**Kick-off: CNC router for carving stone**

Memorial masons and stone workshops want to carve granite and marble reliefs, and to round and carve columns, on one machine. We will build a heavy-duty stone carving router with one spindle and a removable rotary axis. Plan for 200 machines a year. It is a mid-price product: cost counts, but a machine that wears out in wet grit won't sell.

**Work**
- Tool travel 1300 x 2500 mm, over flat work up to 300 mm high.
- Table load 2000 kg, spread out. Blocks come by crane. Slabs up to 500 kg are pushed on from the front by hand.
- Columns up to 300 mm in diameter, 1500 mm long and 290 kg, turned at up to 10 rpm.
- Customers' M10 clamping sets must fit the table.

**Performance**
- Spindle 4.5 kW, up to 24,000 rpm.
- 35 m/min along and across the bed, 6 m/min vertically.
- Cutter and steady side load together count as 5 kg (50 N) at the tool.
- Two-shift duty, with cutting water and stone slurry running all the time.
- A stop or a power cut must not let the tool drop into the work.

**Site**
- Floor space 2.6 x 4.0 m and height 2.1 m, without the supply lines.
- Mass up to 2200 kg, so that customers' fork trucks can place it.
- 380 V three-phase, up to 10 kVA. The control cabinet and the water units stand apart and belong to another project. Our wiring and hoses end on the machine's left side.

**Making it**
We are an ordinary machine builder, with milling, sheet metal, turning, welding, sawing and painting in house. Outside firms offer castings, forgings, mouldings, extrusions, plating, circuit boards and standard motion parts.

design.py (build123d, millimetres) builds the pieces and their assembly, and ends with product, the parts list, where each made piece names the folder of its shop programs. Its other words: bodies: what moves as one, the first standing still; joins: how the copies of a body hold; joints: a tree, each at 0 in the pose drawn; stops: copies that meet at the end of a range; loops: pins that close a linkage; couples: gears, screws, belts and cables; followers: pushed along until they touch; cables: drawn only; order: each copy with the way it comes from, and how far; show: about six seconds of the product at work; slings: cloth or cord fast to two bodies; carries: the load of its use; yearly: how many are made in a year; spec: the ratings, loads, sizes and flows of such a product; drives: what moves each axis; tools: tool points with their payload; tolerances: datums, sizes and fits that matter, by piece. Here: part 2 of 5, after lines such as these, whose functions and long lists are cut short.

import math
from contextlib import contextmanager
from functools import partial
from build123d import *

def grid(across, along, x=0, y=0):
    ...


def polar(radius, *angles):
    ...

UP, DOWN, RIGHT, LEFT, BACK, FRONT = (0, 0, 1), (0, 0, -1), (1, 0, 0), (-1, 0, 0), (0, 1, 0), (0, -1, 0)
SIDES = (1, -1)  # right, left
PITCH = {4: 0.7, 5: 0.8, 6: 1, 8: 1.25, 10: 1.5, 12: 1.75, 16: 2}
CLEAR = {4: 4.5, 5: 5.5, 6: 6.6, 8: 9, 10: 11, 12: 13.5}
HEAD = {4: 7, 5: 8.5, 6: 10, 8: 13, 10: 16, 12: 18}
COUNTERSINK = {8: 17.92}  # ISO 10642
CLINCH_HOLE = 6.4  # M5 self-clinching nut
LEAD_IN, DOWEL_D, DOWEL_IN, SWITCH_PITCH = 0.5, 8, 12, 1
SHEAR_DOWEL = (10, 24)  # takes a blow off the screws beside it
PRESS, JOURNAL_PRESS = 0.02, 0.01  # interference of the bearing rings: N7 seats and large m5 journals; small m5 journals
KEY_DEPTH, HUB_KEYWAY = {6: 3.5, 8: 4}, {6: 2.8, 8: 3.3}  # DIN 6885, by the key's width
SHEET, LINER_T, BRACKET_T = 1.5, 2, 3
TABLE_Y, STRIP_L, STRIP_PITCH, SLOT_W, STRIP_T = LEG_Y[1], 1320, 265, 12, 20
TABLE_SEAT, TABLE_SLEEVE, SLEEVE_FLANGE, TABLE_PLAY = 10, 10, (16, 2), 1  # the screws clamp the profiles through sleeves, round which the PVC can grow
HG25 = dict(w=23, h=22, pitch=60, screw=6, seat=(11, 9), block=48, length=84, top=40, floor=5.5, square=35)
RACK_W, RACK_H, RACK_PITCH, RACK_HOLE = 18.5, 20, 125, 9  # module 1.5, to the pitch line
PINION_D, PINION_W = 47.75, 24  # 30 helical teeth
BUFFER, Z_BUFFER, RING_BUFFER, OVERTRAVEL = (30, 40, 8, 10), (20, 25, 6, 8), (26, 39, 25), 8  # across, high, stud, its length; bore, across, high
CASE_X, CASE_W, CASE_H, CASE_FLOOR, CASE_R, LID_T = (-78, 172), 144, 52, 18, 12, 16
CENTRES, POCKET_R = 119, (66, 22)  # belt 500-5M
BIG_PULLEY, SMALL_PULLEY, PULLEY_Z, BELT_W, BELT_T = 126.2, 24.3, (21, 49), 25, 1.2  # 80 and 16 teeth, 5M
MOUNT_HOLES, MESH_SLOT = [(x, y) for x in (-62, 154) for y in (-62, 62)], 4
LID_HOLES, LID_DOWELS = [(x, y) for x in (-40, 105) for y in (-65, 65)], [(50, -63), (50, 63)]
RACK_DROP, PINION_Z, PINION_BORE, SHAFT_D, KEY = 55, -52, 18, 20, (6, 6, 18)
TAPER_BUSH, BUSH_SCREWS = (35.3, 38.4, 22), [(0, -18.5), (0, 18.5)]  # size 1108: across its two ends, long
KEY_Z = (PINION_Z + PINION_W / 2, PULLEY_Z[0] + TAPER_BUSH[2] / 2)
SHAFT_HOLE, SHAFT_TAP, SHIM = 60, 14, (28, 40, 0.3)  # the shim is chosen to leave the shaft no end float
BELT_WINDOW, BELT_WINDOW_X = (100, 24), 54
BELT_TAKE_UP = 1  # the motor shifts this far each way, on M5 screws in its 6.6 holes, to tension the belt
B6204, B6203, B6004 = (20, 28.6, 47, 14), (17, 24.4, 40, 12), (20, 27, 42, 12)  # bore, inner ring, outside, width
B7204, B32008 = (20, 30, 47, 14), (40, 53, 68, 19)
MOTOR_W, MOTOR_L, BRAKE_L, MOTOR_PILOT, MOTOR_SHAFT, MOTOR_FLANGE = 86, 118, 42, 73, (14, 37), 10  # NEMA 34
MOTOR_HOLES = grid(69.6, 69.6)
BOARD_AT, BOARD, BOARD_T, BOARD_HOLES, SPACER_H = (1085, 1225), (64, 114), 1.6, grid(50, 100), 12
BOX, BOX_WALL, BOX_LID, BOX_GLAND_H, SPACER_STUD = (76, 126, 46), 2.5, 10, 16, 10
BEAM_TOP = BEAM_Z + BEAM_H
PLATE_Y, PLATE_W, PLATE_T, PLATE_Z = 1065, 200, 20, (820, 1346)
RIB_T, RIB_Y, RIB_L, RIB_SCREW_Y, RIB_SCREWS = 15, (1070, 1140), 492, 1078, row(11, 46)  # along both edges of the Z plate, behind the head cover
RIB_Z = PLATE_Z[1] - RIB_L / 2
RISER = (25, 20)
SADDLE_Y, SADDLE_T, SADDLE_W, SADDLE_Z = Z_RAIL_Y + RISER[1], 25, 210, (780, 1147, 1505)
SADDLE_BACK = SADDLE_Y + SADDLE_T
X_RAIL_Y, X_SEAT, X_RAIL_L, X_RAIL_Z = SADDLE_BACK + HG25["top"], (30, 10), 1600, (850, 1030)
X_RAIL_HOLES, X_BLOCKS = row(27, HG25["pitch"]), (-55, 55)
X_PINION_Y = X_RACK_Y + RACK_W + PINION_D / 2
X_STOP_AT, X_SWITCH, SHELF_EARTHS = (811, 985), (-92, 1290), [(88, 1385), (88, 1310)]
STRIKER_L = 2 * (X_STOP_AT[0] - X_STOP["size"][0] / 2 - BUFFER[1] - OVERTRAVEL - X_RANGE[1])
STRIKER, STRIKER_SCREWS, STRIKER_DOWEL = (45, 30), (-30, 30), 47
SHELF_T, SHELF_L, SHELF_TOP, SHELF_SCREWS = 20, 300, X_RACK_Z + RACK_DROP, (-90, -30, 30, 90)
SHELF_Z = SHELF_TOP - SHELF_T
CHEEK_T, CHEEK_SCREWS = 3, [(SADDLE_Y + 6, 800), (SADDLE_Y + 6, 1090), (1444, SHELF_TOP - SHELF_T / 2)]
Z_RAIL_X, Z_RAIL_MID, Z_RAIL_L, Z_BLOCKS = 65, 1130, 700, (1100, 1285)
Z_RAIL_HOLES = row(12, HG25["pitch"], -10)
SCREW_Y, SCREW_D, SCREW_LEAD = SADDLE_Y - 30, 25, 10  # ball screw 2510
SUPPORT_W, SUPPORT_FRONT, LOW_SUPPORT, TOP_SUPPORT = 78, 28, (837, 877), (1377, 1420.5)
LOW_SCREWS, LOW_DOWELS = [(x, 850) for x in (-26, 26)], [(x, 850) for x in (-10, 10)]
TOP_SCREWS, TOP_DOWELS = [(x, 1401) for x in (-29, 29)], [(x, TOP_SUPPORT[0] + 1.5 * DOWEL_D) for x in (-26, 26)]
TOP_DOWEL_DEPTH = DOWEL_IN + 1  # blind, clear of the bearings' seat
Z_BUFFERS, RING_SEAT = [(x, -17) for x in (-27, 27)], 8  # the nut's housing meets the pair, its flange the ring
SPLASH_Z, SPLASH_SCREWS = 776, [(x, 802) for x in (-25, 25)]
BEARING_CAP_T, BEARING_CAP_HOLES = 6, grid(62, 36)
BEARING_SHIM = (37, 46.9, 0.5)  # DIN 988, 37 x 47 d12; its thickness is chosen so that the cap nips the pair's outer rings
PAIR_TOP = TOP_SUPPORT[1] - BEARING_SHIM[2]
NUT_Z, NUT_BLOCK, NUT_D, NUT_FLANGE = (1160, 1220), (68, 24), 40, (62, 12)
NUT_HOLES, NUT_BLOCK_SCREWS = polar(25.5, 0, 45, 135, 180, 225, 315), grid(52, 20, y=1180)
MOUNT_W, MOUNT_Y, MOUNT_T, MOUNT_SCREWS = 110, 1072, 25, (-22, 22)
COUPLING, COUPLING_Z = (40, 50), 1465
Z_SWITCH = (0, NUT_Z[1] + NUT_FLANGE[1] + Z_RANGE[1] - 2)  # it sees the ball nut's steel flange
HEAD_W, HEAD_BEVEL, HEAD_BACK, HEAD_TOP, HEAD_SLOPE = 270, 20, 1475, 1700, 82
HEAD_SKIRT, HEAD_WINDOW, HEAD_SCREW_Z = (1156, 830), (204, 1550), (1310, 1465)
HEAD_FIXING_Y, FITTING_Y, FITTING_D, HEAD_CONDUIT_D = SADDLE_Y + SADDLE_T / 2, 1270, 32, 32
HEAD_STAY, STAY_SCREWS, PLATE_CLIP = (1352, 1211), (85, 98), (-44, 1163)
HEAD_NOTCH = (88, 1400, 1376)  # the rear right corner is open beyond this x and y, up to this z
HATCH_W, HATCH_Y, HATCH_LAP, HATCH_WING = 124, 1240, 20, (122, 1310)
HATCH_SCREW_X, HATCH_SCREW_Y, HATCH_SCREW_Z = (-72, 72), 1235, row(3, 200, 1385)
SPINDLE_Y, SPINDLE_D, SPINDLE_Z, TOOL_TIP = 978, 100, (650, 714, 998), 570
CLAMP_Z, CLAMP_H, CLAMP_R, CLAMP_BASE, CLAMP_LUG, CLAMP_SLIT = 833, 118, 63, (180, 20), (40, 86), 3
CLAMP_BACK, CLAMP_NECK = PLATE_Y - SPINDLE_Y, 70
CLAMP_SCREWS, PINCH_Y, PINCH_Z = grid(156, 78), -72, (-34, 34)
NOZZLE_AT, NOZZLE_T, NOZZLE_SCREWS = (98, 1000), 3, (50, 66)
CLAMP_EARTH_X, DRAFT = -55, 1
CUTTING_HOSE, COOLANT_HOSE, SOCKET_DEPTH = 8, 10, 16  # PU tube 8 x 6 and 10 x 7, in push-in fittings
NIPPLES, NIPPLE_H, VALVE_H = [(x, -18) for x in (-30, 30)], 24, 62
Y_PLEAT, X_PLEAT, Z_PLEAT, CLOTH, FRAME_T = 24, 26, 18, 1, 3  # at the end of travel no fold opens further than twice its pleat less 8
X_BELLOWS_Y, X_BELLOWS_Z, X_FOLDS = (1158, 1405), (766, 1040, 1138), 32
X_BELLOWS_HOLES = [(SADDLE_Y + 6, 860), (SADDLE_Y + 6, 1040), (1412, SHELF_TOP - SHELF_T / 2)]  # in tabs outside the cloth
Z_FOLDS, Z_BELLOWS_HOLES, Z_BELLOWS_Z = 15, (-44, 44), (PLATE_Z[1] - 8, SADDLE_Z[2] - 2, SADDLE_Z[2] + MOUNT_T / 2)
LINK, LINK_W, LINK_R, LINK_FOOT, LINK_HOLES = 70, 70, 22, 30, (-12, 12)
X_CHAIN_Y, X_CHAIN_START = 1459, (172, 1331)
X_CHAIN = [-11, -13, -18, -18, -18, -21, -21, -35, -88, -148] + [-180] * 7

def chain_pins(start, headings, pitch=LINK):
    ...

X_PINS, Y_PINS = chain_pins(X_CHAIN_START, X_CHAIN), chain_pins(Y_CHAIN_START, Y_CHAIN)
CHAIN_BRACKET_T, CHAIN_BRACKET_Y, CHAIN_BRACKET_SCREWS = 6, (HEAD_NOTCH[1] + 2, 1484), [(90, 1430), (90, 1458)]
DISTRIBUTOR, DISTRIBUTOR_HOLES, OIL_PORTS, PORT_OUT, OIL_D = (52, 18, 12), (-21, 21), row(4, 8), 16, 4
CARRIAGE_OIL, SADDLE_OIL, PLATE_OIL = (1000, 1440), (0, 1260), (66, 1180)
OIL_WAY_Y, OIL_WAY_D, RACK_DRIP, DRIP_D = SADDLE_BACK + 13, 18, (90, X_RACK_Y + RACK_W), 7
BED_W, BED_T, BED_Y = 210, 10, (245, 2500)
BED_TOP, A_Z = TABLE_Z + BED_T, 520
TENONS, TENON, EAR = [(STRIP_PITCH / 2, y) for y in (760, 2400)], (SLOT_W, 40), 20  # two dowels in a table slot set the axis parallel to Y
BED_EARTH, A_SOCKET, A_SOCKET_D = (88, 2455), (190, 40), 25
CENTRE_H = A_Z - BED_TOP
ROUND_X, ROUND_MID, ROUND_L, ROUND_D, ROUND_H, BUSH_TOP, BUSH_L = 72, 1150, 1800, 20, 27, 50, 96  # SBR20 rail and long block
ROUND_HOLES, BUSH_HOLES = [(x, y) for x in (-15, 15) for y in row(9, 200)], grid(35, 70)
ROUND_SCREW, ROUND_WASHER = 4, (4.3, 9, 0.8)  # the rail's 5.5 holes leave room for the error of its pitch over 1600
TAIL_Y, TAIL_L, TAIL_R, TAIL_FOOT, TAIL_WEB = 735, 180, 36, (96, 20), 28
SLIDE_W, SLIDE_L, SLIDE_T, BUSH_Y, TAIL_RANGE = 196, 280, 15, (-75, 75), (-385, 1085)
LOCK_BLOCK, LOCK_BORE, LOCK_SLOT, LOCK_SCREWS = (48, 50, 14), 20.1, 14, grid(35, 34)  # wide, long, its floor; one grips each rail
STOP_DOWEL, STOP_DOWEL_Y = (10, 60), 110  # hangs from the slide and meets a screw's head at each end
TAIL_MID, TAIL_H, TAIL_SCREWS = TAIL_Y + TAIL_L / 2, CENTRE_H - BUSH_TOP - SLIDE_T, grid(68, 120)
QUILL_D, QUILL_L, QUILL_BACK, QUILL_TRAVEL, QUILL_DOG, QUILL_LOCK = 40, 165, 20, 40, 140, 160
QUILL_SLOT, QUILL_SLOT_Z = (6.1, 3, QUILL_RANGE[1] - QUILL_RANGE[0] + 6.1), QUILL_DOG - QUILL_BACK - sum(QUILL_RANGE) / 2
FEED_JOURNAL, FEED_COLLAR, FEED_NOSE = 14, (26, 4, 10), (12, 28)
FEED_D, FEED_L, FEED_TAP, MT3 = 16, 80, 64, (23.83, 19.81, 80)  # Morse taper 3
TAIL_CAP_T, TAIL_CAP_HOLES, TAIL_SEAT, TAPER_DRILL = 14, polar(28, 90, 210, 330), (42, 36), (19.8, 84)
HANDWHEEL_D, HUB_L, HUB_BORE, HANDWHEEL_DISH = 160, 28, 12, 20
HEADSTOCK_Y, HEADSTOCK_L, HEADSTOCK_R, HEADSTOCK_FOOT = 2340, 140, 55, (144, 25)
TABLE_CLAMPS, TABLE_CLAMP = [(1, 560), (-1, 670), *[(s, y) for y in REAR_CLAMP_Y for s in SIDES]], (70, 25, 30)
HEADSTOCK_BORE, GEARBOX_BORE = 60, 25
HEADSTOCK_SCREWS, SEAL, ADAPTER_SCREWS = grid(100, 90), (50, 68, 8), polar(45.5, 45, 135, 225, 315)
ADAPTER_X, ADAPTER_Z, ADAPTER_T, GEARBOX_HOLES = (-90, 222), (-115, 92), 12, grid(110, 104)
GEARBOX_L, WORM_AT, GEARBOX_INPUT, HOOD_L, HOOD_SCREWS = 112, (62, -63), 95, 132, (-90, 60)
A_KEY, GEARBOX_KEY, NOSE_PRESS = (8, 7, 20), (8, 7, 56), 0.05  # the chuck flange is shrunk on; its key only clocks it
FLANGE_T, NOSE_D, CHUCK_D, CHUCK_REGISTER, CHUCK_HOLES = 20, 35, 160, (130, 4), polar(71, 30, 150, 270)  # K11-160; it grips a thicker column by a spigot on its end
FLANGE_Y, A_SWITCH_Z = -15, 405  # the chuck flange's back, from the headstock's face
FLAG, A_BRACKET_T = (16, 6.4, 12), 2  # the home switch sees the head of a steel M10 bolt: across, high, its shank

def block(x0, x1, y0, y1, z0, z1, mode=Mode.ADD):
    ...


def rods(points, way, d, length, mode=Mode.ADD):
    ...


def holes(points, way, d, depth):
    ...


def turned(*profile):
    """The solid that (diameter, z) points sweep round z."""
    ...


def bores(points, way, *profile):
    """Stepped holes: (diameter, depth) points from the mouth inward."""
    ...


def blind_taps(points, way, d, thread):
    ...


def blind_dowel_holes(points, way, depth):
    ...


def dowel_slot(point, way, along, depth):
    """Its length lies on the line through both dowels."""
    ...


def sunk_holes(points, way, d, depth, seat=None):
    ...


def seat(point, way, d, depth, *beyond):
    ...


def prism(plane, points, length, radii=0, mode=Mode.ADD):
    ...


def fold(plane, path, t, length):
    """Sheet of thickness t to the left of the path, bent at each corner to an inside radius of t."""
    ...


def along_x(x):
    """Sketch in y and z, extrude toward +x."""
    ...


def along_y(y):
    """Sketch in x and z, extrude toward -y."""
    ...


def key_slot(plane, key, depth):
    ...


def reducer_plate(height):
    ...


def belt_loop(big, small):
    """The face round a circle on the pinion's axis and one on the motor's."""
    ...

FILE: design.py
def make_reducer_lid():
    """It slips off its bearing by hand. Through the window the belt is led over the motor's pulley, and its tension is tried."""
    deep = B6203[3] + SHIM[2]
    with BuildPart() as lid:
        reducer_plate(LID_T)
        seat((0, 0, 0), UP, B6203[2], deep, (32, deep), (32, B6203[3] + 1.5))
        with BuildSketch() as window, Locations((BELT_WINDOW_X, 0)):
            SlotOverall(*BELT_WINDOW, rotation=90)
        extrude(window.sketch, amount=LID_T, mode=Mode.SUBTRACT)
        holes([(CENTRES, 0, 0)], UP, MOTOR_PILOT + 2 * BELT_TAKE_UP, LID_T)
        holes([(CENTRES + x, y, 0) for x, y in MOTOR_HOLES], UP, 5, LID_T)
        holes([(x, y, 0) for x, y in LID_HOLES], UP, CLEAR[5], LID_T)
        holes([(*LID_DOWELS[0], 0)], UP, DOWEL_D, LID_T)
        dowel_slot((*LID_DOWELS[1], 0), UP, BACK, LID_T)
    return lid.part


def make_pinion_shaft():
    foot, step, top, c = PINION_Z + 0.5, PINION_Z + PINION_W, CASE_H + B6203[3], LEAD_IN
    lower, upper = B6204[0] + JOURNAL_PRESS, B6203[0] + JOURNAL_PRESS
    with BuildPart() as shaft:
        add(turned((0, foot), (PINION_BORE - 2 * c, foot), (PINION_BORE, foot + c), (PINION_BORE, step), (lower - 2 * c, step), (lower, step + c),
                   (lower, CASE_FLOOR), (26, CASE_FLOOR), (26, PULLEY_Z[0]), (SHAFT_D, PULLEY_Z[0]), (SHAFT_D, CASE_H),
                   (upper, CASE_H), (upper, top - c), (upper - 2 * c, top), (0, top)))
        blind_taps([(0, 0, foot)], UP, 6, SHAFT_TAP)
        for z, d in zip(KEY_Z, (PINION_BORE, SHAFT_D)):
            key_slot(Plane((d / 2, 0, z), x_dir=UP, z_dir=RIGHT), KEY, KEY_DEPTH[6])
    return shaft.part


# Saddle and Z axis


def make_saddle():
    """Origin: the middle of its front bottom edge."""
    w, wide, t = SADDLE_W / 2, HEAD_W / 2 - SHEET, SADDLE_T
    _, step, h = [z - SADDLE_Z[0] for z in SADDLE_Z]
    front = lambda points: [(x, 0, z - SADDLE_Z[0]) for x, z in points]
    half = [(w, 0), (w, step), (wide, step), (wide, h)]
    with BuildPart() as saddle:
        prism(along_y(t), half + [(-x, z) for x, z in half[::-1]], t, [0, 9, 0, 0, 0, 0, 9, 0])
        sunk_holes(front([p for x in X_BLOCKS for z in X_RAIL_Z for p in grid(HG25["square"], HG25["square"], x, z)]), BACK, 6, t)
        sunk_holes(front([(x, SHELF_Z + SHELF_T / 2) for x in SHELF_SCREWS] + [(x, X_STOP_AT[1]) for x in STRIKER_SCREWS]), BACK, 8, t)
        holes(front([(s * Z_RAIL_X, Z_RAIL_MID + z) for s in SIDES for z in Z_RAIL_HOLES]), BACK, 6, t)
        holes(front(TOP_SCREWS), BACK, CLEAR[8], t)
        holes(front(LOW_SCREWS), BACK, 8, t)
        holes(front(TOP_DOWELS), BACK, DOWEL_D, t)
        holes(front([*LOW_DOWELS, (STRIKER_DOWEL, X_STOP_AT[1])]), BACK, SHEAR_DOWEL[0], t)
        holes(front(SPLASH_SCREWS), BACK, 5, t)
        holes(front([(SADDLE_OIL[0] + x, SADDLE_OIL[1]) for x in DISTRIBUTOR_HOLES]), BACK, 4, t)
        holes(front([Z_SWITCH]), BACK, 12, t)
        blind_taps([(x, t / 2, h) for x in MOUNT_SCREWS], DOWN, 8, 18)
        for s in SIDES:
            blind_taps([(s * w, y - SADDLE_Y, z - SADDLE_Z[0]) for y, z in CHEEK_SCREWS[:2]], (-s, 0, 0), 4, 10)
            blind_taps([(s * w, y - SADDLE_Y, z - SADDLE_Z[0]) for y, z in X_BELLOWS_HOLES[:2]], (-s, 0, 0), 5, 12)
            blind_taps([(s * wide, t / 2, z - SADDLE_Z[0]) for z in HEAD_SCREW_Z], (-s, 0, 0), 5, 10)
    return saddle.part


def make_shelf():
    """Origin: the middle of its front bottom edge."""
    w, t, pinion = SADDLE_W / 2, SHELF_T, X_PINION_Y - SADDLE_BACK
    with BuildPart() as shelf:
        prism(Plane.XY, [(-w, 0), (w, 0), (w, SHELF_L), (-w, SHELF_L)], t, [0, 0, 8, 8])
        holes([(0, pinion, 0)], UP, SHAFT_HOLE, t)
        holes([(y, pinion + x, 0) for x, y in MOUNT_HOLES], UP, 8, t)
        holes([(X_SWITCH[0], X_SWITCH[1] - SADDLE_BACK, 0)], UP, 12, t)
        holes([(x, y - SADDLE_BACK, 0) for x, y in SHELF_EARTHS], UP, 6, t)
        holes([(x, y - SADDLE_BACK, 0) for x, y in CHAIN_BRACKET_SCREWS], UP, 8, t)
        holes([(s * x, HEAD_STAY[0] - SADDLE_BACK, 0) for s in SIDES for x in STAY_SCREWS], UP, 5, t)
        holes([(0, OIL_WAY_Y - SADDLE_BACK, 0)], UP, OIL_WAY_D, t)
        holes([(RACK_DRIP[0], RACK_DRIP[1] - SADDLE_BACK, 0)], UP, DRIP_D, t)
        blind_taps([(x, 0, t / 2) for x in SHELF_SCREWS], BACK, 8, 22)
        for s in SIDES:
            blind_taps([(s * w, X_BELLOWS_HOLES[2][0] - SADDLE_BACK, t / 2)], (-s, 0, 0), 5, 12)
            blind_taps([(s * w, CHEEK_SCREWS[2][0] - SADDLE_BACK, t / 2)], (-s, 0, 0), 4, 10)
    return shelf.part


def make_striker():
    """Lies across the saddle's back, and takes the X buffers' blow."""
    deep, high = STRIKER
    with BuildPart() as striker:
        block(-STRIKER_L / 2, STRIKER_L / 2, 0, deep, -high / 2, high / 2)
        blind_taps([(x, 0, 0) for x in STRIKER_SCREWS], BACK, 8, 21)
        holes([(STRIKER_DOWEL, 0, 0)], BACK, SHEAR_DOWEL[0], deep)
        holes([(0, OIL_WAY_Y - SADDLE_BACK, high / 2)], DOWN, OIL_WAY_D, high)
    return striker.part


def beam_opening(y, z, skirt):
    """Corners round the beam with its rails and rack, rear skirt first, from the origin y, z."""
    inset = X_PLEAT + CLOTH
    front, back, top = X_BELLOWS_Y[0] + inset - y, X_BELLOWS_Y[1] - inset - y, X_BELLOWS_Z[2] - inset - z
    return [(back, skirt - z), (back, top), (front, top), (front, 0)]


def make_cheek():
    """Closes the saddle's side and takes the X bellows; origin at the saddle's front bottom corner."""
    y, z = SADDLE_Y, SADDLE_Z[0]
    opening = beam_opening(y, z, BEAM_TOP + 10)
    back, top = CHEEK_SCREWS[2][0] + 8 - y, SHELF_TOP - z
    with BuildPart() as cheek:
        prism(Plane.YZ, [(0, 0), (0, top), (back, top), (back, opening[0][1]), *opening], CHEEK_T, 1.5)
        holes([(0, u - y, v - z) for u, v in CHEEK_SCREWS], RIGHT, CLEAR[4], CHEEK_T)
        holes([(0, u - y, v - z) for u, v in X_BELLOWS_HOLES], RIGHT, CLEAR[5], CHEEK_T)
    return cheek.part


def make_riser():
    """Milled on both faces, so that the rails stand as high as the ball screw wants them."""
    with BuildPart() as riser:
        block(-Z_RAIL_L / 2, Z_RAIL_L / 2, -RISER[0] / 2, RISER[0] / 2, 0, RISER[1])
        holes([(x, 0, 0) for x in Z_RAIL_HOLES], UP, CLEAR[6], RISER[1])
    return riser.part


def support_block(span):
    """A block round the ball screw's axis, with its back dowelled to the saddle."""
    w, back = SUPPORT_W / 2, SADDLE_Y - SCREW_Y
    prism(Plane.XY, [(-w, -SUPPORT_FRONT), (w, -SUPPORT_FRONT), (w, back), (-w, back)], span[1] - span[0], [3, 3, 0, 0])


def on_support(span, points):
    """Points of the saddle's face, on the support's back."""
    return [(x, SADDLE_Y - SCREW_Y, z - span[0]) for x, z in points]


def make_top_support():
    h, deep = TOP_SUPPORT[1] - TOP_SUPPORT[0], 2 * B7204[3] + BEARING_SHIM[2]
    locating, clocking = on_support(TOP_SUPPORT, TOP_DOWELS)
    with BuildPart() as support:
        support_block(TOP_SUPPORT)
        blind_dowel_holes([locating], FRONT, TOP_DOWEL_DEPTH)
        dowel_slot(clocking, FRONT, RIGHT, TOP_DOWEL_DEPTH)
        seat((0, 0, h), DOWN, B7204[2] - PRESS, deep, (40, deep), (40, deep + 2), (SCREW_D + 2, deep + 2), (SCREW_D + 2, h))
        seat((0, 0, 0), UP, RING_BUFFER[1], RING_SEAT)
        blind_taps(on_support(TOP_SUPPORT, TOP_SCREWS), FRONT, 8, 12)
        blind_taps([(x, y, h) for x, y in BEARING_CAP_HOLES], DOWN, 4, 8)
    return support.part


def make_low_support():
    """Shut toward the spray; its bearing floats in a blind bore."""
    h, deep = LOW_SUPPORT[1] - LOW_SUPPORT[0], B6004[3] + 2
    with BuildPart() as support:
        support_block(LOW_SUPPORT)
        holes(on_support(LOW_SUPPORT, LOW_DOWELS), FRONT, SHEAR_DOWEL[0], SUPPORT_FRONT + SADDLE_Y - SCREW_Y)
        seat((0, 0, h), DOWN, B6004[2], deep)
        sunk_holes([(x, -SUPPORT_FRONT, z - LOW_SUPPORT[0]) for x, z in LOW_SCREWS], BACK, 8, SUPPORT_FRONT + SADDLE_Y - SCREW_Y)
        blind_taps([(x, y, h) for x, y in Z_BUFFERS], DOWN, Z_BUFFER[2], Z_BUFFER[3] + 2)
    return support.part


def make_splash_plate():
    """Shuts the gap between Z plate and saddle from below; origin on the saddle's front, level with its own underside."""
    w, front, t, screw = PLATE_W / 2 - 2, PLATE_Y + PLATE_T + 2 - SADDLE_Y, LINER_T, SPLASH_SCREWS[0][1] - SPLASH_Z
    with BuildPart() as plate:
        fold(along_x(-SUPPORT_W / 2), [(front, 0), (0, 0), (0, screw + 10)], t, SUPPORT_W)
        block(-w, w, front, -2 * t - 0.5, 0, t)
        holes([(x, 0, screw) for x, _ in SPLASH_SCREWS], FRONT, CLEAR[5], t)
    return plate.part


def make_bearing_cap():
    with BuildPart() as cap:
        with BuildSketch():
            RectangleRounded(SUPPORT_W, 2 * SUPPORT_FRONT, 3)
            Circle(20, mode=Mode.SUBTRACT)
            with Locations(*BEARING_CAP_HOLES):
                Circle(CLEAR[4] / 2, mode=Mode.SUBTRACT)
        extrude(amount=BEARING_CAP_T)
    return cap.part


def make_nut_housing():
    w, h, front = NUT_BLOCK[0] / 2, NUT_Z[1] - NUT_Z[0], PLATE_Y + PLATE_T - SCREW_Y
    with BuildPart() as housing:
        prism(Plane.XY, [(-w, front), (w, front), (w, NUT_BLOCK[1]), (-w, NUT_BLOCK[1])], h, [0, 0, 3, 3])
        seat((0, 0, h), DOWN, NUT_D, h)
        blind_taps([(x, y, h) for x, y in NUT_HOLES], DOWN, 6, 15)
        blind_taps([(x, front, z - NUT_Z[0]) for x, z in NUT_BLOCK_SCREWS], BACK, 6, 14)
    return housing.part


def make_motor_mount():
    w, t, front, back = MOUNT_W / 2, MOUNT_T, MOUNT_Y - SCREW_Y, SADDLE_BACK - SCREW_Y
    with BuildPart() as mount:
        prism(Plane.XY, [(-w, front), (w, front), (w, back), (-w, back)], t, 3)
        seat((0, 0, t), DOWN, MOTOR_PILOT, t)
        holes([(x, y, 0) for x, y in MOTOR_HOLES], UP, 6, t)
        sunk_holes([(x, back - SADDLE_T / 2, t) for x in MOUNT_SCREWS], DOWN, 8, t)
        blind_taps([(x, front, t / 2) for x in Z_BELLOWS_HOLES], BACK, 4, 10)
    return mount.part


def make_z_plate():
    """Origin: the middle of its front bottom edge."""
    w, h, t = PLATE_W / 2, PLATE_Z[1] - PLATE_Z[0], PLATE_T
    front = lambda points: [(x, 0, z - PLATE_Z[0]) for x, z in points]
    with BuildPart() as plate:
        prism(along_y(t), [(-w, 0), (w, 0), (w, h), (-w, h)], t, 3)
        sunk_holes(front([p for s in SIDES for z in Z_BLOCKS for p in grid(HG25["square"], HG25["square"], s * Z_RAIL_X, z)]), BACK, 6, t)
        sunk_holes(front(NUT_BLOCK_SCREWS), BACK, 6, t)
        holes(front([(x, CLAMP_Z + CLAMP_H / 2 + z) for x, z in CLAMP_SCREWS]), BACK, 8, t)
        holes(front([(x, Z_BELLOWS_Z[0]) for x in Z_BELLOWS_HOLES]), BACK, 4, t)
        holes(front([(PLATE_OIL[0] + x, PLATE_OIL[1]) for x in DISTRIBUTOR_HOLES]), BACK, 4, t)
        holes(front([PLATE_CLIP]), BACK, 5, t)
        for s in SIDES:
            blind_taps([(s * w, RIB_SCREW_Y - PLATE_Y, RIB_Z + z - PLATE_Z[0]) for z in RIB_SCREWS], (-s, 0, 0), 6, 16)
    return plate.part


def make_z_rib():
    """With the plate, the two ribs form a channel from the clamp up past the guide blocks. Origin: the middle of the row of screws, on the plate's edge."""
    with BuildPart() as rib:
        block(0, RIB_T, RIB_Y[0] - RIB_SCREW_Y, RIB_Y[1] - RIB_SCREW_Y, -RIB_L / 2, RIB_L / 2)
        sunk_holes([(RIB_T, 0, z) for z in RIB_SCREWS], LEFT, 6, RIB_T)
    return rib.part


def cast_body(section, length):
    """A casting along z, parted in its middle, with draft toward both ends."""
    for way in (UP, DOWN):
        extrude(section, amount=length / 2, dir=way, taper=DRAFT)


def clamp_section(stock=0):
    (base, thick), (lug, nose) = CLAMP_BASE, CLAMP_LUG
    with BuildSketch() as section:
        Circle(CLAMP_R)
        with Locations((0, CLAMP_BACK - thick)):
            Rectangle(base, thick + 2 + stock, align=(Align.CENTER, Align.MIN))
        Rectangle(CLAMP_NECK, CLAMP_BACK - thick, align=(Align.CENTER, Align.MIN))
        Rectangle(lug, nose, align=(Align.CENTER, Align.MAX))
        fillet([v for v in section.vertices() if v.Y < CLAMP_BACK], 5)
    return section.face()


def make_spindle_clamp():
    h, (lug, nose), thick = CLAMP_H / 2, CLAMP_LUG, CLAMP_BASE[1]
    with BuildPart() as clamp:
        cast_body(clamp_section(), CLAMP_H)
        block(-100, 100, CLAMP_BACK, CLAMP_BACK + 5, -h, h, Mode.SUBTRACT)
        seat((0, 0, h), DOWN, SPINDLE_D, CLAMP_H)
        sunk_holes([(x, CLAMP_BACK - thick, z) for x, z in CLAMP_SCREWS], BACK, 8, thick, (15, 3))
        blind_taps([(s * x, CLAMP_BACK - thick / 2, -h) for s in SIDES for x in NOZZLE_SCREWS], UP, 5, 9)
        blind_taps([(CLAMP_EARTH_X, CLAMP_BACK - thick / 2, h)], DOWN, 6, 9)
        pinch = [(lug / 2, PINCH_Y, z) for z in PINCH_Z]
        bores(pinch, LEFT, (15, 0), (15, 4), (CLEAR[8], 4), (CLEAR[8], lug / 2), (8, lug / 2), (8, lug))
        block(-CLAMP_SLIT / 2, CLAMP_SLIT / 2, -nose, 0, -h, h, Mode.SUBTRACT)
    return clamp.part


def make_nozzle_plate():
    """Lies under the clamp's foot; origin on the valve's axis, in the middle of the thickness."""
    y = PLATE_Y - CLAMP_BASE[1] / 2 - NOZZLE_AT[1]
    inner = NOZZLE_SCREWS[0] - NOZZLE_AT[0] - 9
    with BuildPart() as plate:
        corners = [(-15, -15), (15, -15), (15, 15), (-12, y + 9), (inner, y + 9), (inner, y - 9), (-15, 15)]
        prism(Plane.XY.offset(-NOZZLE_T / 2), corners, NOZZLE_T, 4)
        holes([(0, 0, -NOZZLE_T / 2)], UP, 12.5, NOZZLE_T)
        holes([(x - NOZZLE_AT[0], y, -NOZZLE_T / 2) for x in NOZZLE_SCREWS], UP, CLEAR[5], NOZZLE_T)
    return plate.part


def make_head_shell():
    """Front and sides of the head cover; origin at the middle of its top front edge. It lifts off past the chain's bracket and the cables."""
    w, b, d = HEAD_W / 2, HEAD_BEVEL, HEAD_BACK - PLATE_Y
    y, z = lambda v: v - PLATE_Y, lambda v: v - HEAD_TOP
    low = z(HEAD_SKIRT[1])
    with BuildPart() as shell:
        fold(Plane.XY.offset(low), [(-w, d), (-w, b), (b - w, 0), (w - b, 0), (w, b), (w, d)], SHEET, -low)
        block(-HEAD_WINDOW[0] / 2, HEAD_WINDOW[0] / 2, 0, SHEET, low, z(HEAD_WINDOW[1]), Mode.SUBTRACT)
        block(-w, w, y(HEAD_SKIRT[0]), d, low, z(SADDLE_Z[1]), Mode.SUBTRACT)
        prism(along_x(-w), [(d - HEAD_SLOPE, 0), (d, 0), (d, -HEAD_SLOPE)], HEAD_W, mode=Mode.SUBTRACT)
        block(w - SHEET, w, y(HEAD_NOTCH[1]), d, low, z(HEAD_NOTCH[2]), Mode.SUBTRACT)
        holes([(-w, y(HEAD_STAY[0]), z(HEAD_STAY[1]))], RIGHT, CLEAR[5], HEAD_W)
        holes([(-w, y(HEAD_FIXING_Y), z(v)) for v in HEAD_SCREW_Z], RIGHT, CLEAR[5], HEAD_W)
    return shell.part


def hatch_screws(beyond):
    """In the cover's back and in its roof, so far outside them; origin as for the shell."""
    back = [(x, HEAD_BACK - PLATE_Y + beyond, z - HEAD_TOP) for x in HATCH_SCREW_X for z in HATCH_SCREW_Z]
    return [(back, FRONT), ([(x, HATCH_SCREW_Y - PLATE_Y, beyond) for x in HATCH_SCREW_X], DOWN)]


def make_head_back():
    """Top and back of the head cover, welded between the shell's sides. Its slot lets the conduit and the cables out."""
    w, d, b, low = HEAD_W / 2 - SHEET, HEAD_BACK - PLATE_Y, HEAD_BEVEL + 1, SADDLE_Z[1] - HEAD_TOP
    with BuildPart() as back:
        fold(along_x(-w), [(d, low), (d, -HEAD_SLOPE), (d - HEAD_SLOPE, 0), (SHEET, 0)], SHEET, 2 * w)
        for s in SIDES:
            prism(Plane.XY.offset(-SHEET), [(s * w, SHEET), (s * w, b + 0.5), (s * (w - b + 1), SHEET)], SHEET, mode=Mode.SUBTRACT)
        block(HEAD_NOTCH[0], w, d - SHEET, d, low, HEAD_NOTCH[2] - HEAD_TOP, Mode.SUBTRACT)
        block(-HATCH_W / 2, HATCH_W / 2, HATCH_Y - PLATE_Y, d, low, 0, Mode.SUBTRACT)
        for points, way in hatch_screws(0):
            holes(points, way, CLINCH_HOLE, SHEET)
    return back.part


def make_head_hatch():
    """Closes the slot and carries the conduit's fitting; unscrewed, it hangs aside on the conduit. Origin as for the shell."""
    w, d, low = HATCH_W / 2 + HATCH_LAP, HEAD_BACK - PLATE_Y, SADDLE_Z[1] - HEAD_TOP
    with BuildPart() as hatch:
        fold(along_x(-w), [(HATCH_Y - HATCH_LAP - PLATE_Y, 0), (d - HEAD_SLOPE, 0), (d, -HEAD_SLOPE), (d, low)], SHEET, 2 * w)
        block(w, HATCH_WING[0], d, d + SHEET, low, HATCH_WING[1] - HEAD_TOP)
        holes([(0, FITTING_Y - PLATE_Y, 0)], UP, FITTING_D + 0.5, SHEET)
        for points, way in hatch_screws(SHEET):
            holes(points, way, CLEAR[5], SHEET)
    return hatch.part


def make_head_stay():
    """Ties a side of the head cover to the shelf; origin on the shelf's top, against that side."""
    t, screws, high = BRACKET_T, [x + SHEET - HEAD_W / 2 for x in STAY_SCREWS], HEAD_STAY[1] - SHELF_TOP
    with BuildPart() as stay:
        fold(along_y(14), [(screws[0] - 8, 0), (0, 0), (0, high + 10)], t, 28)
        holes([(x, 0, 0) for x in screws], UP, CLEAR[5], t)
        holes([(0, 0, high)], LEFT, CLINCH_HOLE, t)
    return stay.part


X_CHAIN_FOOT = Pos(X_PINS[0][0], X_CHAIN_Y, X_PINS[0][1]) * Rot(0, -X_CHAIN[0], 0) * Pos(LINK / 2, 0, -LINK_FOOT)


def make_chain_bracket():
    """Stands on the shelf and carries the X chain's moving end; origin on the shelf's top, flush with the head cover's side."""
    t, slope, origin = CHAIN_BRACKET_T, math.tan(math.radians(X_CHAIN[0])), Vector(HEAD_W / 2, X_CHAIN_Y, SHELF_TOP)
    foot, screws = X_CHAIN_FOOT.position - origin, [Vector(x, y, SHELF_TOP) - origin for x, y in CHAIN_BRACKET_SCREWS]
    path = [(foot.X + 14, foot.Z + 14 * slope), (-t, foot.Z - (foot.X + t) * slope), (-t, t), (screws[0].X - 13, t)]
    with BuildPart() as bracket:
        fold(along_y(CHAIN_BRACKET_Y[1] - X_CHAIN_Y), path, t, CHAIN_BRACKET_Y[1] - CHAIN_BRACKET_Y[0])
        holes([foot + (0, y, 0) for y in LINK_HOLES], (slope, 0, -1), 5, t)
        holes(screws, UP, CLEAR[8], t)
    return bracket.part

# Rotary axis. Castings and turned pieces have their axis along z and the bed toward -y


def make_rotary_bed():
    middle, l = sum(BED_Y) / 2, (BED_Y[1] - BED_Y[0]) / 2
    top = lambda points: [(x, y - middle, BED_T) for x, y in points]
    with BuildPart() as bed:
        block(-BED_W / 2, BED_W / 2, -l, l, 0, BED_T)
        for x, y, _ in top(TENONS):
            prism(Plane.XY, [(0, y - EAR), (x + EAR, y - EAR), (x + EAR, y + EAR), (0, y + EAR)], BED_T, 8)
        holes(top([(s * ROUND_X + x, ROUND_MID + y) for s in SIDES for x, y in ROUND_HOLES]), DOWN, ROUND_SCREW, BED_T)
        cone = (COUNTERSINK[8], 0), (CLEAR[8], (COUNTERSINK[8] - CLEAR[8]) / 2), (CLEAR[8], BED_T)
        bores([(x, HEADSTOCK_Y + HEADSTOCK_L / 2 + y - middle, 0) for x, y in HEADSTOCK_SCREWS], UP, *cone)
        holes(top(TAIL_STOPS), DOWN, 8, BED_T)
        holes(top(TENONS), DOWN, TENON[0], BED_T)
        holes(top([BED_EARTH]), DOWN, 6, BED_T)
        holes(top([*A_BRACKET_SCREWS, A_CLIP]), DOWN, 5, BED_T)
    return bed.part


TAIL_STOPS = [(0, TAIL_MID + STOP_DOWEL_Y + end + s * (HEAD[8] + STOP_DOWEL[0]) / 2) for s, end in zip((-1, 1), TAIL_RANGE)]
A_SWITCH_Y = HEADSTOCK_Y + FLANGE_Y - FLANGE_T / 2
A_BRACKET_SCREWS, CLIP_EYE = [(x, A_SWITCH_Y) for x in (42, 58)], (11, 4)
A_CLIP = (-60, A_SWITCH_Y - CLIP_EYE[0])
A_CABLE_X = -HEADSTOCK_FOOT[0] / 2 - 12  # the home switch's cable lies on the bed between the headstock and the table clamp


def make_table_clamp():
    """Origin under the bolt; the toe at -x presses on the rotary bed."""
    l, w, h = TABLE_CLAMP
    toe = BED_W / 2 - 9 - STRIP_PITCH / 2
    heel = toe + l
    with BuildPart() as clamp:
        corners = [(toe, BED_T), (toe + 12, BED_T), (toe + 17, BED_T + 2), (heel - 16, BED_T + 2), (heel - 16, 0), (heel, 0), (heel, h), (toe + 14, h), (toe, h - 10)]
        prism(along_y(w / 2), corners, w)
        holes([(0, 0, h)], DOWN, CLEAR[10], h)
    return clamp.part


def make_tailstock_slide():
    """Milled on both faces; its top is finished last, to bring the live centre level with the chuck."""
    with BuildPart() as slide:
        with BuildSketch():
            RectangleRounded(SLIDE_W, SLIDE_L, 6)
        extrude(amount=SLIDE_T)
        holes([(s * ROUND_X + x, c + y, 0) for s in SIDES for c in BUSH_Y for x, y in BUSH_HOLES], UP, CLEAR[6], SLIDE_T)
        holes([(x, y, 0) for x, y in TAIL_SCREWS], UP, CLEAR[8], SLIDE_T)
        holes([(s * ROUND_X + x, y, 0) for s in SIDES for x, y in LOCK_SCREWS], UP, CLEAR[6], SLIDE_T)
        holes([(s * ROUND_X, 0, 0) for s in SIDES], UP, CLEAR[8], SLIDE_T)
        holes([(0, STOP_DOWEL_Y, 0)], UP, STOP_DOWEL[0], SLIDE_T)
    return slide.part


def make_lock_block():
    """Reaches under a round rail between its two blocks; a lever's stud squeezes the rail onto its lips. Origin on the bed, under the rail."""
    w, l, floor = LOCK_BLOCK
    with BuildPart() as clamp:
        block(-w / 2, w / 2, -l / 2, l / 2, floor, BUSH_TOP)
        holes([(0, -l / 2, ROUND_H)], BACK, LOCK_BORE, l)
        block(-LOCK_SLOT / 2, LOCK_SLOT / 2, -l / 2, l / 2, floor, ROUND_H, Mode.SUBTRACT)
        holes([(0, 0, BUSH_TOP)], DOWN, 8, BUSH_TOP - ROUND_H)
        blind_taps([(x, y, BUSH_TOP) for x, y in LOCK_SCREWS], DOWN, 6, 12)
    return clamp.part


def tailstock_section(stock=0):
    foot, thick = TAIL_FOOT
    with BuildSketch() as section:
        Circle(TAIL_R)
        Rectangle(TAIL_WEB, TAIL_H - thick, align=(Align.CENTER, Align.MAX))
        with Locations((0, thick - TAIL_H)):
            Rectangle(foot, thick + 2 + stock, align=(Align.CENTER, Align.MAX))
        fillet([v for v in section.vertices() if -TAIL_H < v.Y < -5], 6)
    return section.face()


def make_tailstock():
    """+z is the handwheel's end."""
    h, thick = TAIL_L / 2, TAIL_FOOT[1]
    with BuildPart() as body:
        cast_body(tailstock_section(), TAIL_L)
        block(-60, 60, -TAIL_H - 5, -TAIL_H, -h, h, Mode.SUBTRACT)
        seat((0, 0, -h), UP, QUILL_D, TAIL_L)
        seat((0, 0, h), DOWN, *TAIL_SEAT)
        holes([(x, -TAIL_H, z) for x, z in TAIL_SCREWS], BACK, 8, thick)
        blind_taps([(x, y, h) for x, y in TAIL_CAP_HOLES], DOWN, 5, 12)
        holes([(0, TAIL_R, h - QUILL_DOG)], FRONT, 6, TAIL_R)
        holes([(TAIL_R, 0, h - QUILL_LOCK)], LEFT, 8, TAIL_R)
    return body.part


def make_quill():
    """The feed screw enters at z = 0."""
    d, (mouth, root, taper), core = QUILL_D - 0.04, MT3, FEED_D - PITCH[FEED_D]
    with BuildPart() as quill:
        add(turned((0, 0), (d - 2, 0), (d, 1), (d, QUILL_L - 1), (d - 2, QUILL_L), (mouth, QUILL_L), (root, QUILL_L - taper), (0, QUILL_L - taper)))
        bores([(0, 0, 0)], UP, (FEED_D, 0), (FEED_D, FEED_TAP), (core, FEED_TAP), (core, QUILL_L - taper))
        bores([(0, 0, QUILL_L)], DOWN, (TAPER_DRILL[0], 0), TAPER_DRILL, (0, TAPER_DRILL[1] + 0.3 * TAPER_DRILL[0]))
        key_slot(Plane((0, d / 2, QUILL_SLOT_Z), x_dir=UP, z_dir=BACK), QUILL_SLOT, QUILL_SLOT[1])
    return quill.part


def make_tailstock_cap():
    spigot, bore, high = TAIL_SEAT[0] - 0.04, FEED_JOURNAL, FEED_COLLAR[1]
    with BuildPart() as cap:
        add(turned((bore, -TAIL_CAP_T), (66, -TAIL_CAP_T), (68, 1 - TAIL_CAP_T), (68, 0), (spigot, 0), (spigot, high - LEAD_IN), (spigot - 1, high), (bore, high)))
        holes([(x, y, -TAIL_CAP_T) for x, y in TAIL_CAP_HOLES], UP, CLEAR[5], TAIL_CAP_T)
    return cap.part


HUB_Z = -TAIL_CAP_T - 0.1


def make_feed_screw():
    """z = 0 is the tailstock's end face; a collar and the handwheel hold it in the cap."""
    end, journal, (collar, low, high) = HUB_Z - HUB_L, FEED_JOURNAL - 0.05, FEED_COLLAR
    nose, tip = FEED_NOSE[0], FEED_L + FEED_NOSE[1]
    with BuildPart() as screw:
        add(turned((0, end), (HUB_BORE - 1, end), (HUB_BORE, end + 0.5), (HUB_BORE, HUB_Z), (journal, HUB_Z), (journal, low), (collar, low), (collar, high),
                   (FEED_D, high), (FEED_D, FEED_L - 2), (nose, FEED_L), (nose, tip - 0.5), (nose - 1, tip), (0, tip)))
        holes([(-HUB_BORE / 2, 0, HUB_Z - 10)], RIGHT, 4, HUB_BORE)
    return screw.part


def headstock_section(stock=0):
    (foot, thick), waist, base, wall = HEADSTOCK_FOOT, 34, 58, 18
    floor = thick - CENTRE_H
    with BuildSketch() as section:
        Circle(HEADSTOCK_R)
        Polygon((-base, floor), (base, floor), (waist, -30), (-waist, -30), align=None)
        with Locations((0, floor)):
            Rectangle(foot, thick + 2 + stock, align=(Align.CENTER, Align.MAX))
        Polygon((wall - base, floor), (base - wall, floor), (waist + 6 - wall, -62), (wall - waist - 6, -62), align=None, mode=Mode.SUBTRACT)
        fillet([v for v in section.vertices() if -CENTRE_H < v.Y < -5], 6)
    return section.face()


def make_headstock():
    """+z is the chuck's end."""
    h, (_, _, outside, width) = HEADSTOCK_L / 2, B32008
    with BuildPart() as body:
        cast_body(headstock_section(), HEADSTOCK_L)
        block(-110, 110, -CENTRE_H - 5, -CENTRE_H, -h, h, Mode.SUBTRACT)
        holes([(0, 0, h)], DOWN, HEADSTOCK_BORE, HEADSTOCK_L)
        seat((0, 0, h), DOWN, outside - PRESS, SEAL[2] + 2 + width)
        seat((0, 0, -h), UP, outside - PRESS, width)
        blind_taps([(x, -CENTRE_H, z) for x, z in HEADSTOCK_SCREWS], BACK, 8, 17)
        blind_taps([(x, y, -h) for x, y in ADAPTER_SCREWS], UP, 6, 14)
    return body.part


A_KEYS = [(A_KEY, FLANGE_Y - (FLANGE_T + CHUCK_REGISTER[1]) / 2, NOSE_D), (GEARBOX_KEY, HEADSTOCK_L + ADAPTER_T + GEARBOX_L / 2, GEARBOX_BORE)]


def make_work_spindle():
    """z = 0 is the headstock's front face."""
    nose, race, rear = FLANGE_Y - FLANGE_T - CHUCK_REGISTER[1], SEAL[2] + 2, HEADSTOCK_L + 10
    end, tight, journal = HEADSTOCK_L + ADAPTER_T + GEARBOX_L - 6, NOSE_D + NOSE_PRESS, B32008[0] + PRESS
    with BuildPart() as spindle:
        add(turned((0, nose), (NOSE_D - 2, nose), (tight, nose + 1), (tight, FLANGE_Y), (SEAL[0], FLANGE_Y), (SEAL[0], race - 1), (SEAL[0] - 1, race),
                   (journal, race), (journal, rear - 1), (journal - 2, rear), (GEARBOX_BORE, rear), (GEARBOX_BORE, end - 1), (GEARBOX_BORE - 2, end), (0, end)))
        for key, z, d in A_KEYS:
            key_slot(Plane((d / 2 + 1, 0, z), x_dir=UP, z_dir=RIGHT), key, KEY_DEPTH[8] + 1)
    return spindle.part


def make_chuck_flange():
    """The chuck's side is +z."""
    (register, rise), t = CHUCK_REGISTER, FLANGE_T
    with BuildPart() as flange:
        add(turned((NOSE_D + 1, 0), (CHUCK_D - 2, 0), (CHUCK_D, 1), (CHUCK_D, t), (register - 0.02, t), (register - 0.02, t + rise - 0.5),
                   (register - 1, t + rise), (NOSE_D, t + rise), (NOSE_D, 0.5)))
        block(0, NOSE_D / 2 + HUB_KEYWAY[8], -A_KEY[0] / 2, A_KEY[0] / 2, 0, t + rise, Mode.SUBTRACT)
        holes([(x, y, 0) for x, y in CHUCK_HOLES], UP, CLEAR[8], t)
        blind_taps([(0, CHUCK_D / 2, t / 2)], FRONT, 10, FLAG[2] + 3)
    return flange.part


def make_gearbox_plate():
    """Origin on the rotary axis, on the headstock's back."""
    (x0, x1), (z0, z1), t = ADAPTER_X, ADAPTER_Z, ADAPTER_T
    with BuildPart() as plate:
        prism(along_y(t), [(x0, z0), (x1, z0), (x1, z1), (x0, z1)], t, 4)
        holes([(0, 0, 0)], BACK, 64, t)
        sunk_holes([(x, t, z) for x, z in ADAPTER_SCREWS], FRONT, 6, t)
        holes([(x, 0, z) for x, z in GEARBOX_HOLES], BACK, CLEAR[8], t)
        for x, way in ((x0, RIGHT), (x1, LEFT)):
            blind_taps([(x, t / 2, z) for z in HOOD_SCREWS], way, 5, 10)
    return plate.part


def make_motor_hood():
    """Top, sides and back; origin as for the gearbox plate."""
    x0, x1, z0, z1, bend = ADAPTER_X[0] - SHEET, ADAPTER_X[1] + SHEET, ADAPTER_Z[0], ADAPTER_Z[1] + SHEET, 2 * SHEET + 0.5
    with BuildPart() as hood:
        fold(along_y(HOOD_L - bend), [(x1, z0), (x1, z1), (x0, z1), (x0, z0)], SHEET, HOOD_L - bend + 2)
        fold(along_x(x0 + bend), [(HOOD_L, z0), (HOOD_L, z1), (0, z1)], SHEET, x1 - x0 - 2 * bend)
        holes([(x0, ADAPTER_T / 2, z) for z in HOOD_SCREWS], RIGHT, CLEAR[5], x1 - x0)
        holes([(A_SOCKET[0], HOOD_L, A_SOCKET[1])], FRONT, A_SOCKET_D + 0.5, SHEET)
    return hood.part


def make_switch_bracket():
    """Holds the rotary axis' home switch; origin on the bed under the switch."""
    h, t = A_SWITCH_Z - BED_TOP, A_BRACKET_T
    with BuildPart() as bracket:
        fold(along_y(14), [(-16, h - t), (22, h - t), (22, 0), (68, 0)], t, 28)
        holes([(0, 0, h)], DOWN, 12.5, t)
        holes([(x, 0, 0) for x, _ in A_BRACKET_SCREWS], UP, CLEAR[5], t)
    return bracket.part


def make_junction_board():
    with BuildPart() as board:
        with BuildSketch():
            Rectangle(*BOARD)
            with Locations(*BOARD_HOLES):
                Circle(4.3 / 2, mode=Mode.SUBTRACT)
        extrude(amount=BOARD_T)
    return board.part


# Standard parts


def hexagon(across, z0, z1, mode=Mode.ADD):
    prism(Plane.XY.offset(z0), polar(across / math.sqrt(3), *range(0, 360, 60)), z1 - z0, mode=mode)


def shank(d, length):
    return [(d, 0), (d, 0.5 - length), (d - 1, -length), (0, -length)]


def make_screw(d, length):
    with BuildPart() as screw:
        add(turned((0, d), (HEAD[d] - 1, d), (HEAD[d], d - 0.5), (HEAD[d], 0), *shank(d, length)))
        hexagon({4: 3, 5: 4, 6: 5, 8: 6, 10: 8, 12: 10}[d], 0.45 * d, d, Mode.SUBTRACT)
    return screw.part


def make_button_screw(d, length):
    wide, high, key = {4: (7.6, 2.2, 2.5), 5: (9.5, 2.75, 3), 6: (10.5, 3.3, 4)}[d]
    with BuildPart() as screw:
        add(turned((0, high), (0.45 * wide, high), (0.9 * wide, 0.4 * high), (wide, 0.15 * high), (wide, 0), *shank(d, length)))
        hexagon(key, 0.4 * high, high, Mode.SUBTRACT)
    return screw.part


def make_countersunk_screw(d, length):
    head = (COUNTERSINK[d] - d) / 2
    with BuildPart() as screw:
        add(turned((0, 0), (COUNTERSINK[d] - 1, 0), (COUNTERSINK[d] - 1, -0.5), (d, -head), *shank(d, length)[1:]))
        hexagon(5, -3, 0, Mode.SUBTRACT)
    return screw.part


def make_set_screw(d, length):
    with BuildPart() as screw:
        add(turned((0, 0), *shank(d, length)))
        hexagon(d / 2, -3, 0, Mode.SUBTRACT)
    return screw.part


def make_hexagon_bolt(d, across, high, length):
    with BuildPart() as bolt:
        hexagon(across, 0, high)
        add(turned((0, 0), *shank(d, length)))
    return bolt.part


def make_nut(d, across, height):
    with BuildPart() as nut:
        hexagon(across, 0, height)
        holes([(0, 0, 0)], UP, d, height)
    return nut.part


def make_locking_nut():
    """M6, with a nylon insert."""
    with BuildPart() as nut:
        hexagon(10, 0, 5.2)
        add(turned((0, 5.2), (9.4, 5.2), (8, 7), (0, 7)))
        holes([(0, 0, 0)], UP, 6, 7)
    return nut.part


def make_ring(bore, outside, width):
    with BuildPart() as ring:
        rods([(0, 0, 0)], UP, outside, width)
        holes([(0, 0, 0)], UP, bore, width)
    return ring.part


def make_inner_ring(bearing):
    return make_ring(bearing[0], bearing[1], bearing[3])


def make_outer_ring(bearing):
    return make_ring(bearing[1] + 0.6, bearing[2], bearing[3])


def make_dowel(d, length):
    with BuildPart() as dowel:
        add(turned((0, 0), (0.8 * d, 0), (d, d / 10), (d, length - d / 10), (0.8 * d, length), (0, length)))
    return dowel.part


def make_clinch_nut():
    with BuildPart() as nut:
        add(turned((5, -0.9), (CLINCH_HOLE, -0.9), (CLINCH_HOLE, 0), (8.7, 0), (8.7, 2), (5, 2)))
    return nut.part


def make_key(key):
    with BuildPart() as part:
        with BuildSketch():
            SlotOverall(key[2], key[0])
        extrude(amount=key[1])
    return part.part


def make_locknut(d, outside, width):
    with BuildPart() as nut:
        add(make_ring(d, outside, width))
        with PolarLocations(outside / 2, 4):
            Box(4, 5, 2 * width, mode=Mode.SUBTRACT)
    return nut.part


def make_spacer():
    with BuildPart() as spacer:
        hexagon(7, 0, SPACER_H)
        rods([(0, 0, 0)], DOWN, 4, SPACER_STUD)
        holes([(0, 0, SPACER_H)], DOWN, 4, 9)
    return spacer.part


def make_table_sleeve():
    """z = 0 is under its flange."""
    (flange, t), low = SLEEVE_FLANGE, TABLE_SEAT - STRIP_T
    with BuildPart() as sleeve:
        add(turned((CLEAR[6], t), (flange, t), (flange, 0), (TABLE_SLEEVE, 0), (TABLE_SLEEVE, low), (CLEAR[6], low)))
    return sleeve.part


def make_t_bolt():
    """M10, with the head for a 12 mm slot; z = 0 is the face that bears under the slot's lips."""
    with BuildPart() as bolt:
        block(-9, 9, -9, 9, -7, 0)
        rods([(0, 0, 0)], UP, 10, 80)
    return bolt.part


# Guides and transmission


def rail_section(size, play=0):
    w, h = size["w"] / 2 + play, size["h"] + play
    half = [(w, 0), (w, 0.3 * h), (w - 3, 0.42 * h), (w - 3, 0.62 * h), (w, 0.75 * h), (w, h - 2), (w - 2, h)]
    return half + [(-y, z) for y, z in half[::-1]]


def make_rail(size, length, places):
    with BuildPart() as rail:
        prism(along_x(-length / 2), rail_section(size), length)
        sunk_holes([(x, 0, size["h"]) for x in places], DOWN, size["screw"], size["h"], size["seat"])
    return rail.part


def make_guide_block(size):
    w, l, top = size["block"] / 2, size["length"] / 2, size["top"]
    with BuildPart() as slider:
        block(13 - l, l - 13, -w, w, size["floor"], top)
        block(-l, l, 1 - w, w - 1, size["floor"], top - 2)
        prism(along_x(-l), rail_section(size, 0.05), 2 * l, mode=Mode.SUBTRACT)
        holes([(x, y, top) for x, y in grid(size["square"], size["square"])], DOWN, size["screw"], 12)
    return slider.part


def make_rack(length, places):
    """Drawn to its pitch line, on +y. Bought with its pinion as a matched set; the teeth of both aren't drawn"""
    with BuildPart() as rack:
        block(-length / 2, length / 2, 0, RACK_W, 0, RACK_H)
        sunk_holes([(x, RACK_HOLE, RACK_H) for x in places], DOWN, 6, RACK_H)
    return rack.part


def keyed_bore(d, key, z0, z1):
    holes([(0, 0, z0)], UP, d, z1 - z0)
    block(0, d / 2 + HUB_KEYWAY[key[0]], -key[0] / 2, key[0] / 2, z0, z1, Mode.SUBTRACT)


def make_pinion():
    with BuildPart() as pinion:
        rods([(0, 0, 0)], UP, PINION_D - 0.15, PINION_W)
        keyed_bore(PINION_BORE, KEY, 0, PINION_W)
    return pinion.part


def belt_grooves(d, teeth, z0, z1):
    holes([(x, y, z0) for x, y in polar(d / 2 - 0.4, *[360 * i / teeth for i in range(teeth)])], UP, 3.1, z1 - z0)


def make_big_pulley():
    width, (small, large, hub) = PULLEY_Z[1] - PULLEY_Z[0], TAPER_BUSH
    with BuildPart() as pulley:
        add(turned((small, 0), (BIG_PULLEY, 0), (BIG_PULLEY, width), (110, width), (110, 10), (64, 10), (64, hub), (large, hub)))
        belt_grooves(BIG_PULLEY, 80, 0, width)
        holes([(x, y, hub) for x, y in BUSH_SCREWS], DOWN, 6, 14)
    return pulley.part


def make_taper_bush():
    """Two set screws draw it into the pulley's hub, and so shut it on the shaft."""
    small, large, length = TAPER_BUSH
    with BuildPart() as bush:
        add(turned((0, 0), (small, 0), (large, length), (0, length)))
        keyed_bore(SHAFT_D, KEY, 0, length)
        block(-large, 0, -0.75, 0.75, 0, length, Mode.SUBTRACT)
        holes([(x, y, length) for x, y in BUSH_SCREWS], DOWN, 6, 14)
    return bush.part


PULLEY_SCREWS = (RIGHT, BACK)  # each on a flat of the motor's shaft


def make_small_pulley():
    width = PULLEY_Z[1] - PULLEY_Z[0]
    with BuildPart() as pulley:
        add(turned((14, -1), (30, -1), (30, 0.5), (SMALL_PULLEY, 0.5), (SMALL_PULLEY, width - 0.5), (30, width - 0.5), (30, width + 13), (14, width + 13)))
        belt_grooves(SMALL_PULLEY, 16, 0.5, width - 0.5)
        for way in PULLEY_SCREWS:
            holes([(0, 0, width + 6)], way, 6, 15)
    return pulley.part


def make_belt():
    """Its teeth aren't drawn"""
    with BuildPart() as belt:
        extrude(belt_loop(BIG_PULLEY / 2 + BELT_T, SMALL_PULLEY / 2 + BELT_T), amount=BELT_W, dir=UP)
        extrude(belt_loop(BIG_PULLEY / 2, SMALL_PULLEY / 2), amount=BELT_W, dir=UP, mode=Mode.SUBTRACT)
    return belt.part


def make_stepper(length):
    """The flange's face is z = 0, and the shaft points to -z."""
    w, cut = MOTOR_W / 2, 27
    with BuildPart() as motor:
        prism(Plane.XY, [(-w, -w), (w, -w), (w, w), (-w, w)], MOTOR_FLANGE, 4)
        corner = [(w, cut - 4), (cut + 2, cut + 2), (cut - 4, w)]
        corners = [(x * c - y * s, x * s + y * c) for c, s in ((1, 0), (0, 1), (-1, 0), (0, -1)) for x, y in corner]
        prism(Plane.XY, corners, length)
        rods([(0, 0, 0)], DOWN, MOTOR_PILOT - 0.05, 2)
        rods([(-w, 0, length - 14)], LEFT, 14, 10)
        holes([(x, y, 0) for x, y in MOTOR_HOLES], UP, CLEAR[6], MOTOR_FLANGE)
        bores([(0, 0, -2)], UP, (14.1, 0), (14.1, 16.9), (50.4, 16.9), (50.4, 102.1))
    return motor.part


def make_stepper_rotor():
    d, out = MOTOR_SHAFT
    with BuildPart() as rotor:
        add(turned((0, -out), (d - 1, -out), (d, 0.5 - out), (d, 15), (50, 15), (50, 100), (0, 100)))
        block(d / 2 - 1, d, -d, d, -out, -6, Mode.SUBTRACT)
        block(-d, d, d / 2 - 1, d, -out, -6, Mode.SUBTRACT)
    return rotor.part


BALL_SCREW_Z = (LOW_SUPPORT[1] - B6004[3], PAIR_TOP - 2 * B7204[3], PAIR_TOP + 15, COUPLING_Z + 23)


def make_ball_screw():
    _, race, thread, end = [z - BALL_SCREW_Z[0] for z in BALL_SCREW_Z]
    with BuildPart() as screw:
        add(turned((0, 0), (19, 0), (20, 0.5), (20, B6004[3]), (SCREW_D, B6004[3]), (SCREW_D, race), (20, race), (20, thread), (14, thread), (14, end), (0, end)))
        block(6, 7, -7, 7, end - 22, end, Mode.SUBTRACT)
    return screw.part


def make_ball_nut():
    d, t = NUT_FLANGE
    with BuildPart() as nut:
        add(turned((SCREW_D + 0.1, -73), (NUT_D - 0.03, -73), (NUT_D - 0.03, 0), (d, 0), (d, t), (SCREW_D + 0.1, t)))
        block(-d, d, -NUT_BLOCK[1], NUT_BLOCK[1], -73, t, Mode.INTERSECT)
        holes([(x, y, 0) for x, y in NUT_HOLES], UP, CLEAR[6], t)
    return nut.part


COUPLING_SCREWS = (10, 34)


def make_coupling():
    d, l = COUPLING
    with BuildPart() as coupling:
        add(turned((14, 0), (d, 0), (d, 16), (d - 3, 16), (d - 3, 28), (d, 28), (d, l), (14, l)))
        holes([(d / 2, 0, z) for z in COUPLING_SCREWS], LEFT, 6, d / 2)
    return coupling.part


def make_buffer(size):
    d, h, stud, length = size
    with BuildPart() as buffer:
        add(turned((0, h), (d - 4, h), (d, h - 2), (d, 0), *shank(stud, length)))
    return buffer.part


def make_home_switch():
    """The sensing face is z = 0."""
    with BuildPart() as switch:
        add(turned((0, 0), (11, 0), (12, 0.5), (12, 50), (8, 52), (8, 58), (0, 58)))
    return switch.part


# Spindle and water


def make_spindle():
    _, neck, top = [z - SPINDLE_Z[0] for z in SPINDLE_Z]
    d = SPINDLE_D
    with BuildPart() as spindle:
        add(turned((34, 0), (72, 0), (d - 6, 18), (d - 6, neck - 3), (d - 8, neck - 3), (d - 8, neck), (d, neck), (d, top - 32), (d - 2, top - 31),
                   (d, top - 30), (d, top - 3), (d - 6, top), (0, top), (0, top - 59.9), (52.4, top - 59.9), (52.4, 39.9), (34, 39.9)))
        rods([(0, 14, top)], UP, 28, 30)
        rods([(x, y, top) for x, y in NIPPLES], UP, COOLANT_HOSE + 7, NIPPLE_H)
        holes([(x, y, top + NIPPLE_H) for x, y in NIPPLES], DOWN, COOLANT_HOSE, SOCKET_DEPTH)
    return spindle.part


def make_spindle_shaft():
    top = SPINDLE_Z[2] - SPINDLE_Z[0] - 60
    with BuildPart() as shaft:
        add(turned((25, -24), (32, -24), (32, -6), (33.8, -6), (33.8, 40), (52, 40), (52, top), (0, top), (0, 12), (17, 12), (17, 4)))
    return shaft.part


def make_collet():
    with BuildPart() as collet:
        add(turned((10, -31), (21, -31), (25, -27), (25, -24), (17, 4), (10, 4)))
    return collet.part


def make_collet_nut():
    with BuildPart() as nut:
        add(turned((21, -31), (38, -31), (42, -27), (42, -11), (32, -11), (32, -26), (26, -26)))
        with PolarLocations(21, 6), Locations((0, 0, -27)):
            Box(4, 5, 12, mode=Mode.SUBTRACT)
    return nut.part


def make_cutter():
    tip = TOOL_TIP - SPINDLE_Z[0]
    with BuildPart() as cutter:
        add(turned((0, tip), (2, tip), (10, tip + 22), (10, 0), (0, 0)))
    return cutter.part


def make_valve():
    """A brass tap: outlet at z = 0, push-in fitting on top."""
    with BuildPart() as valve:
        hexagon(18, 0, 12)
        add(turned((0, 12), (17, 12), (17, 36), (14, 38), (14, VALVE_H - 4), (12, VALVE_H - 4), (12, VALVE_H), (0, VALVE_H)))
        rods([(0, 0, 25)], FRONT, 12, 16)
        block(-3, 3, -22, -16, 10, 40)
        bores([(0, 0, 0)], UP, (12, 0), (12, 10), (6, 10), (6, VALVE_H))
        holes([(0, 0, VALVE_H)], DOWN, CUTTING_HOSE, SOCKET_DEPTH)
    return valve.part


HOSE_JOINTS = [Vector(x, 0, z) for x, z in chain_pins((0, -8), [-90, -68, -60, -65, -80, -92, -96, -100, -108, -122, -138], 20)]
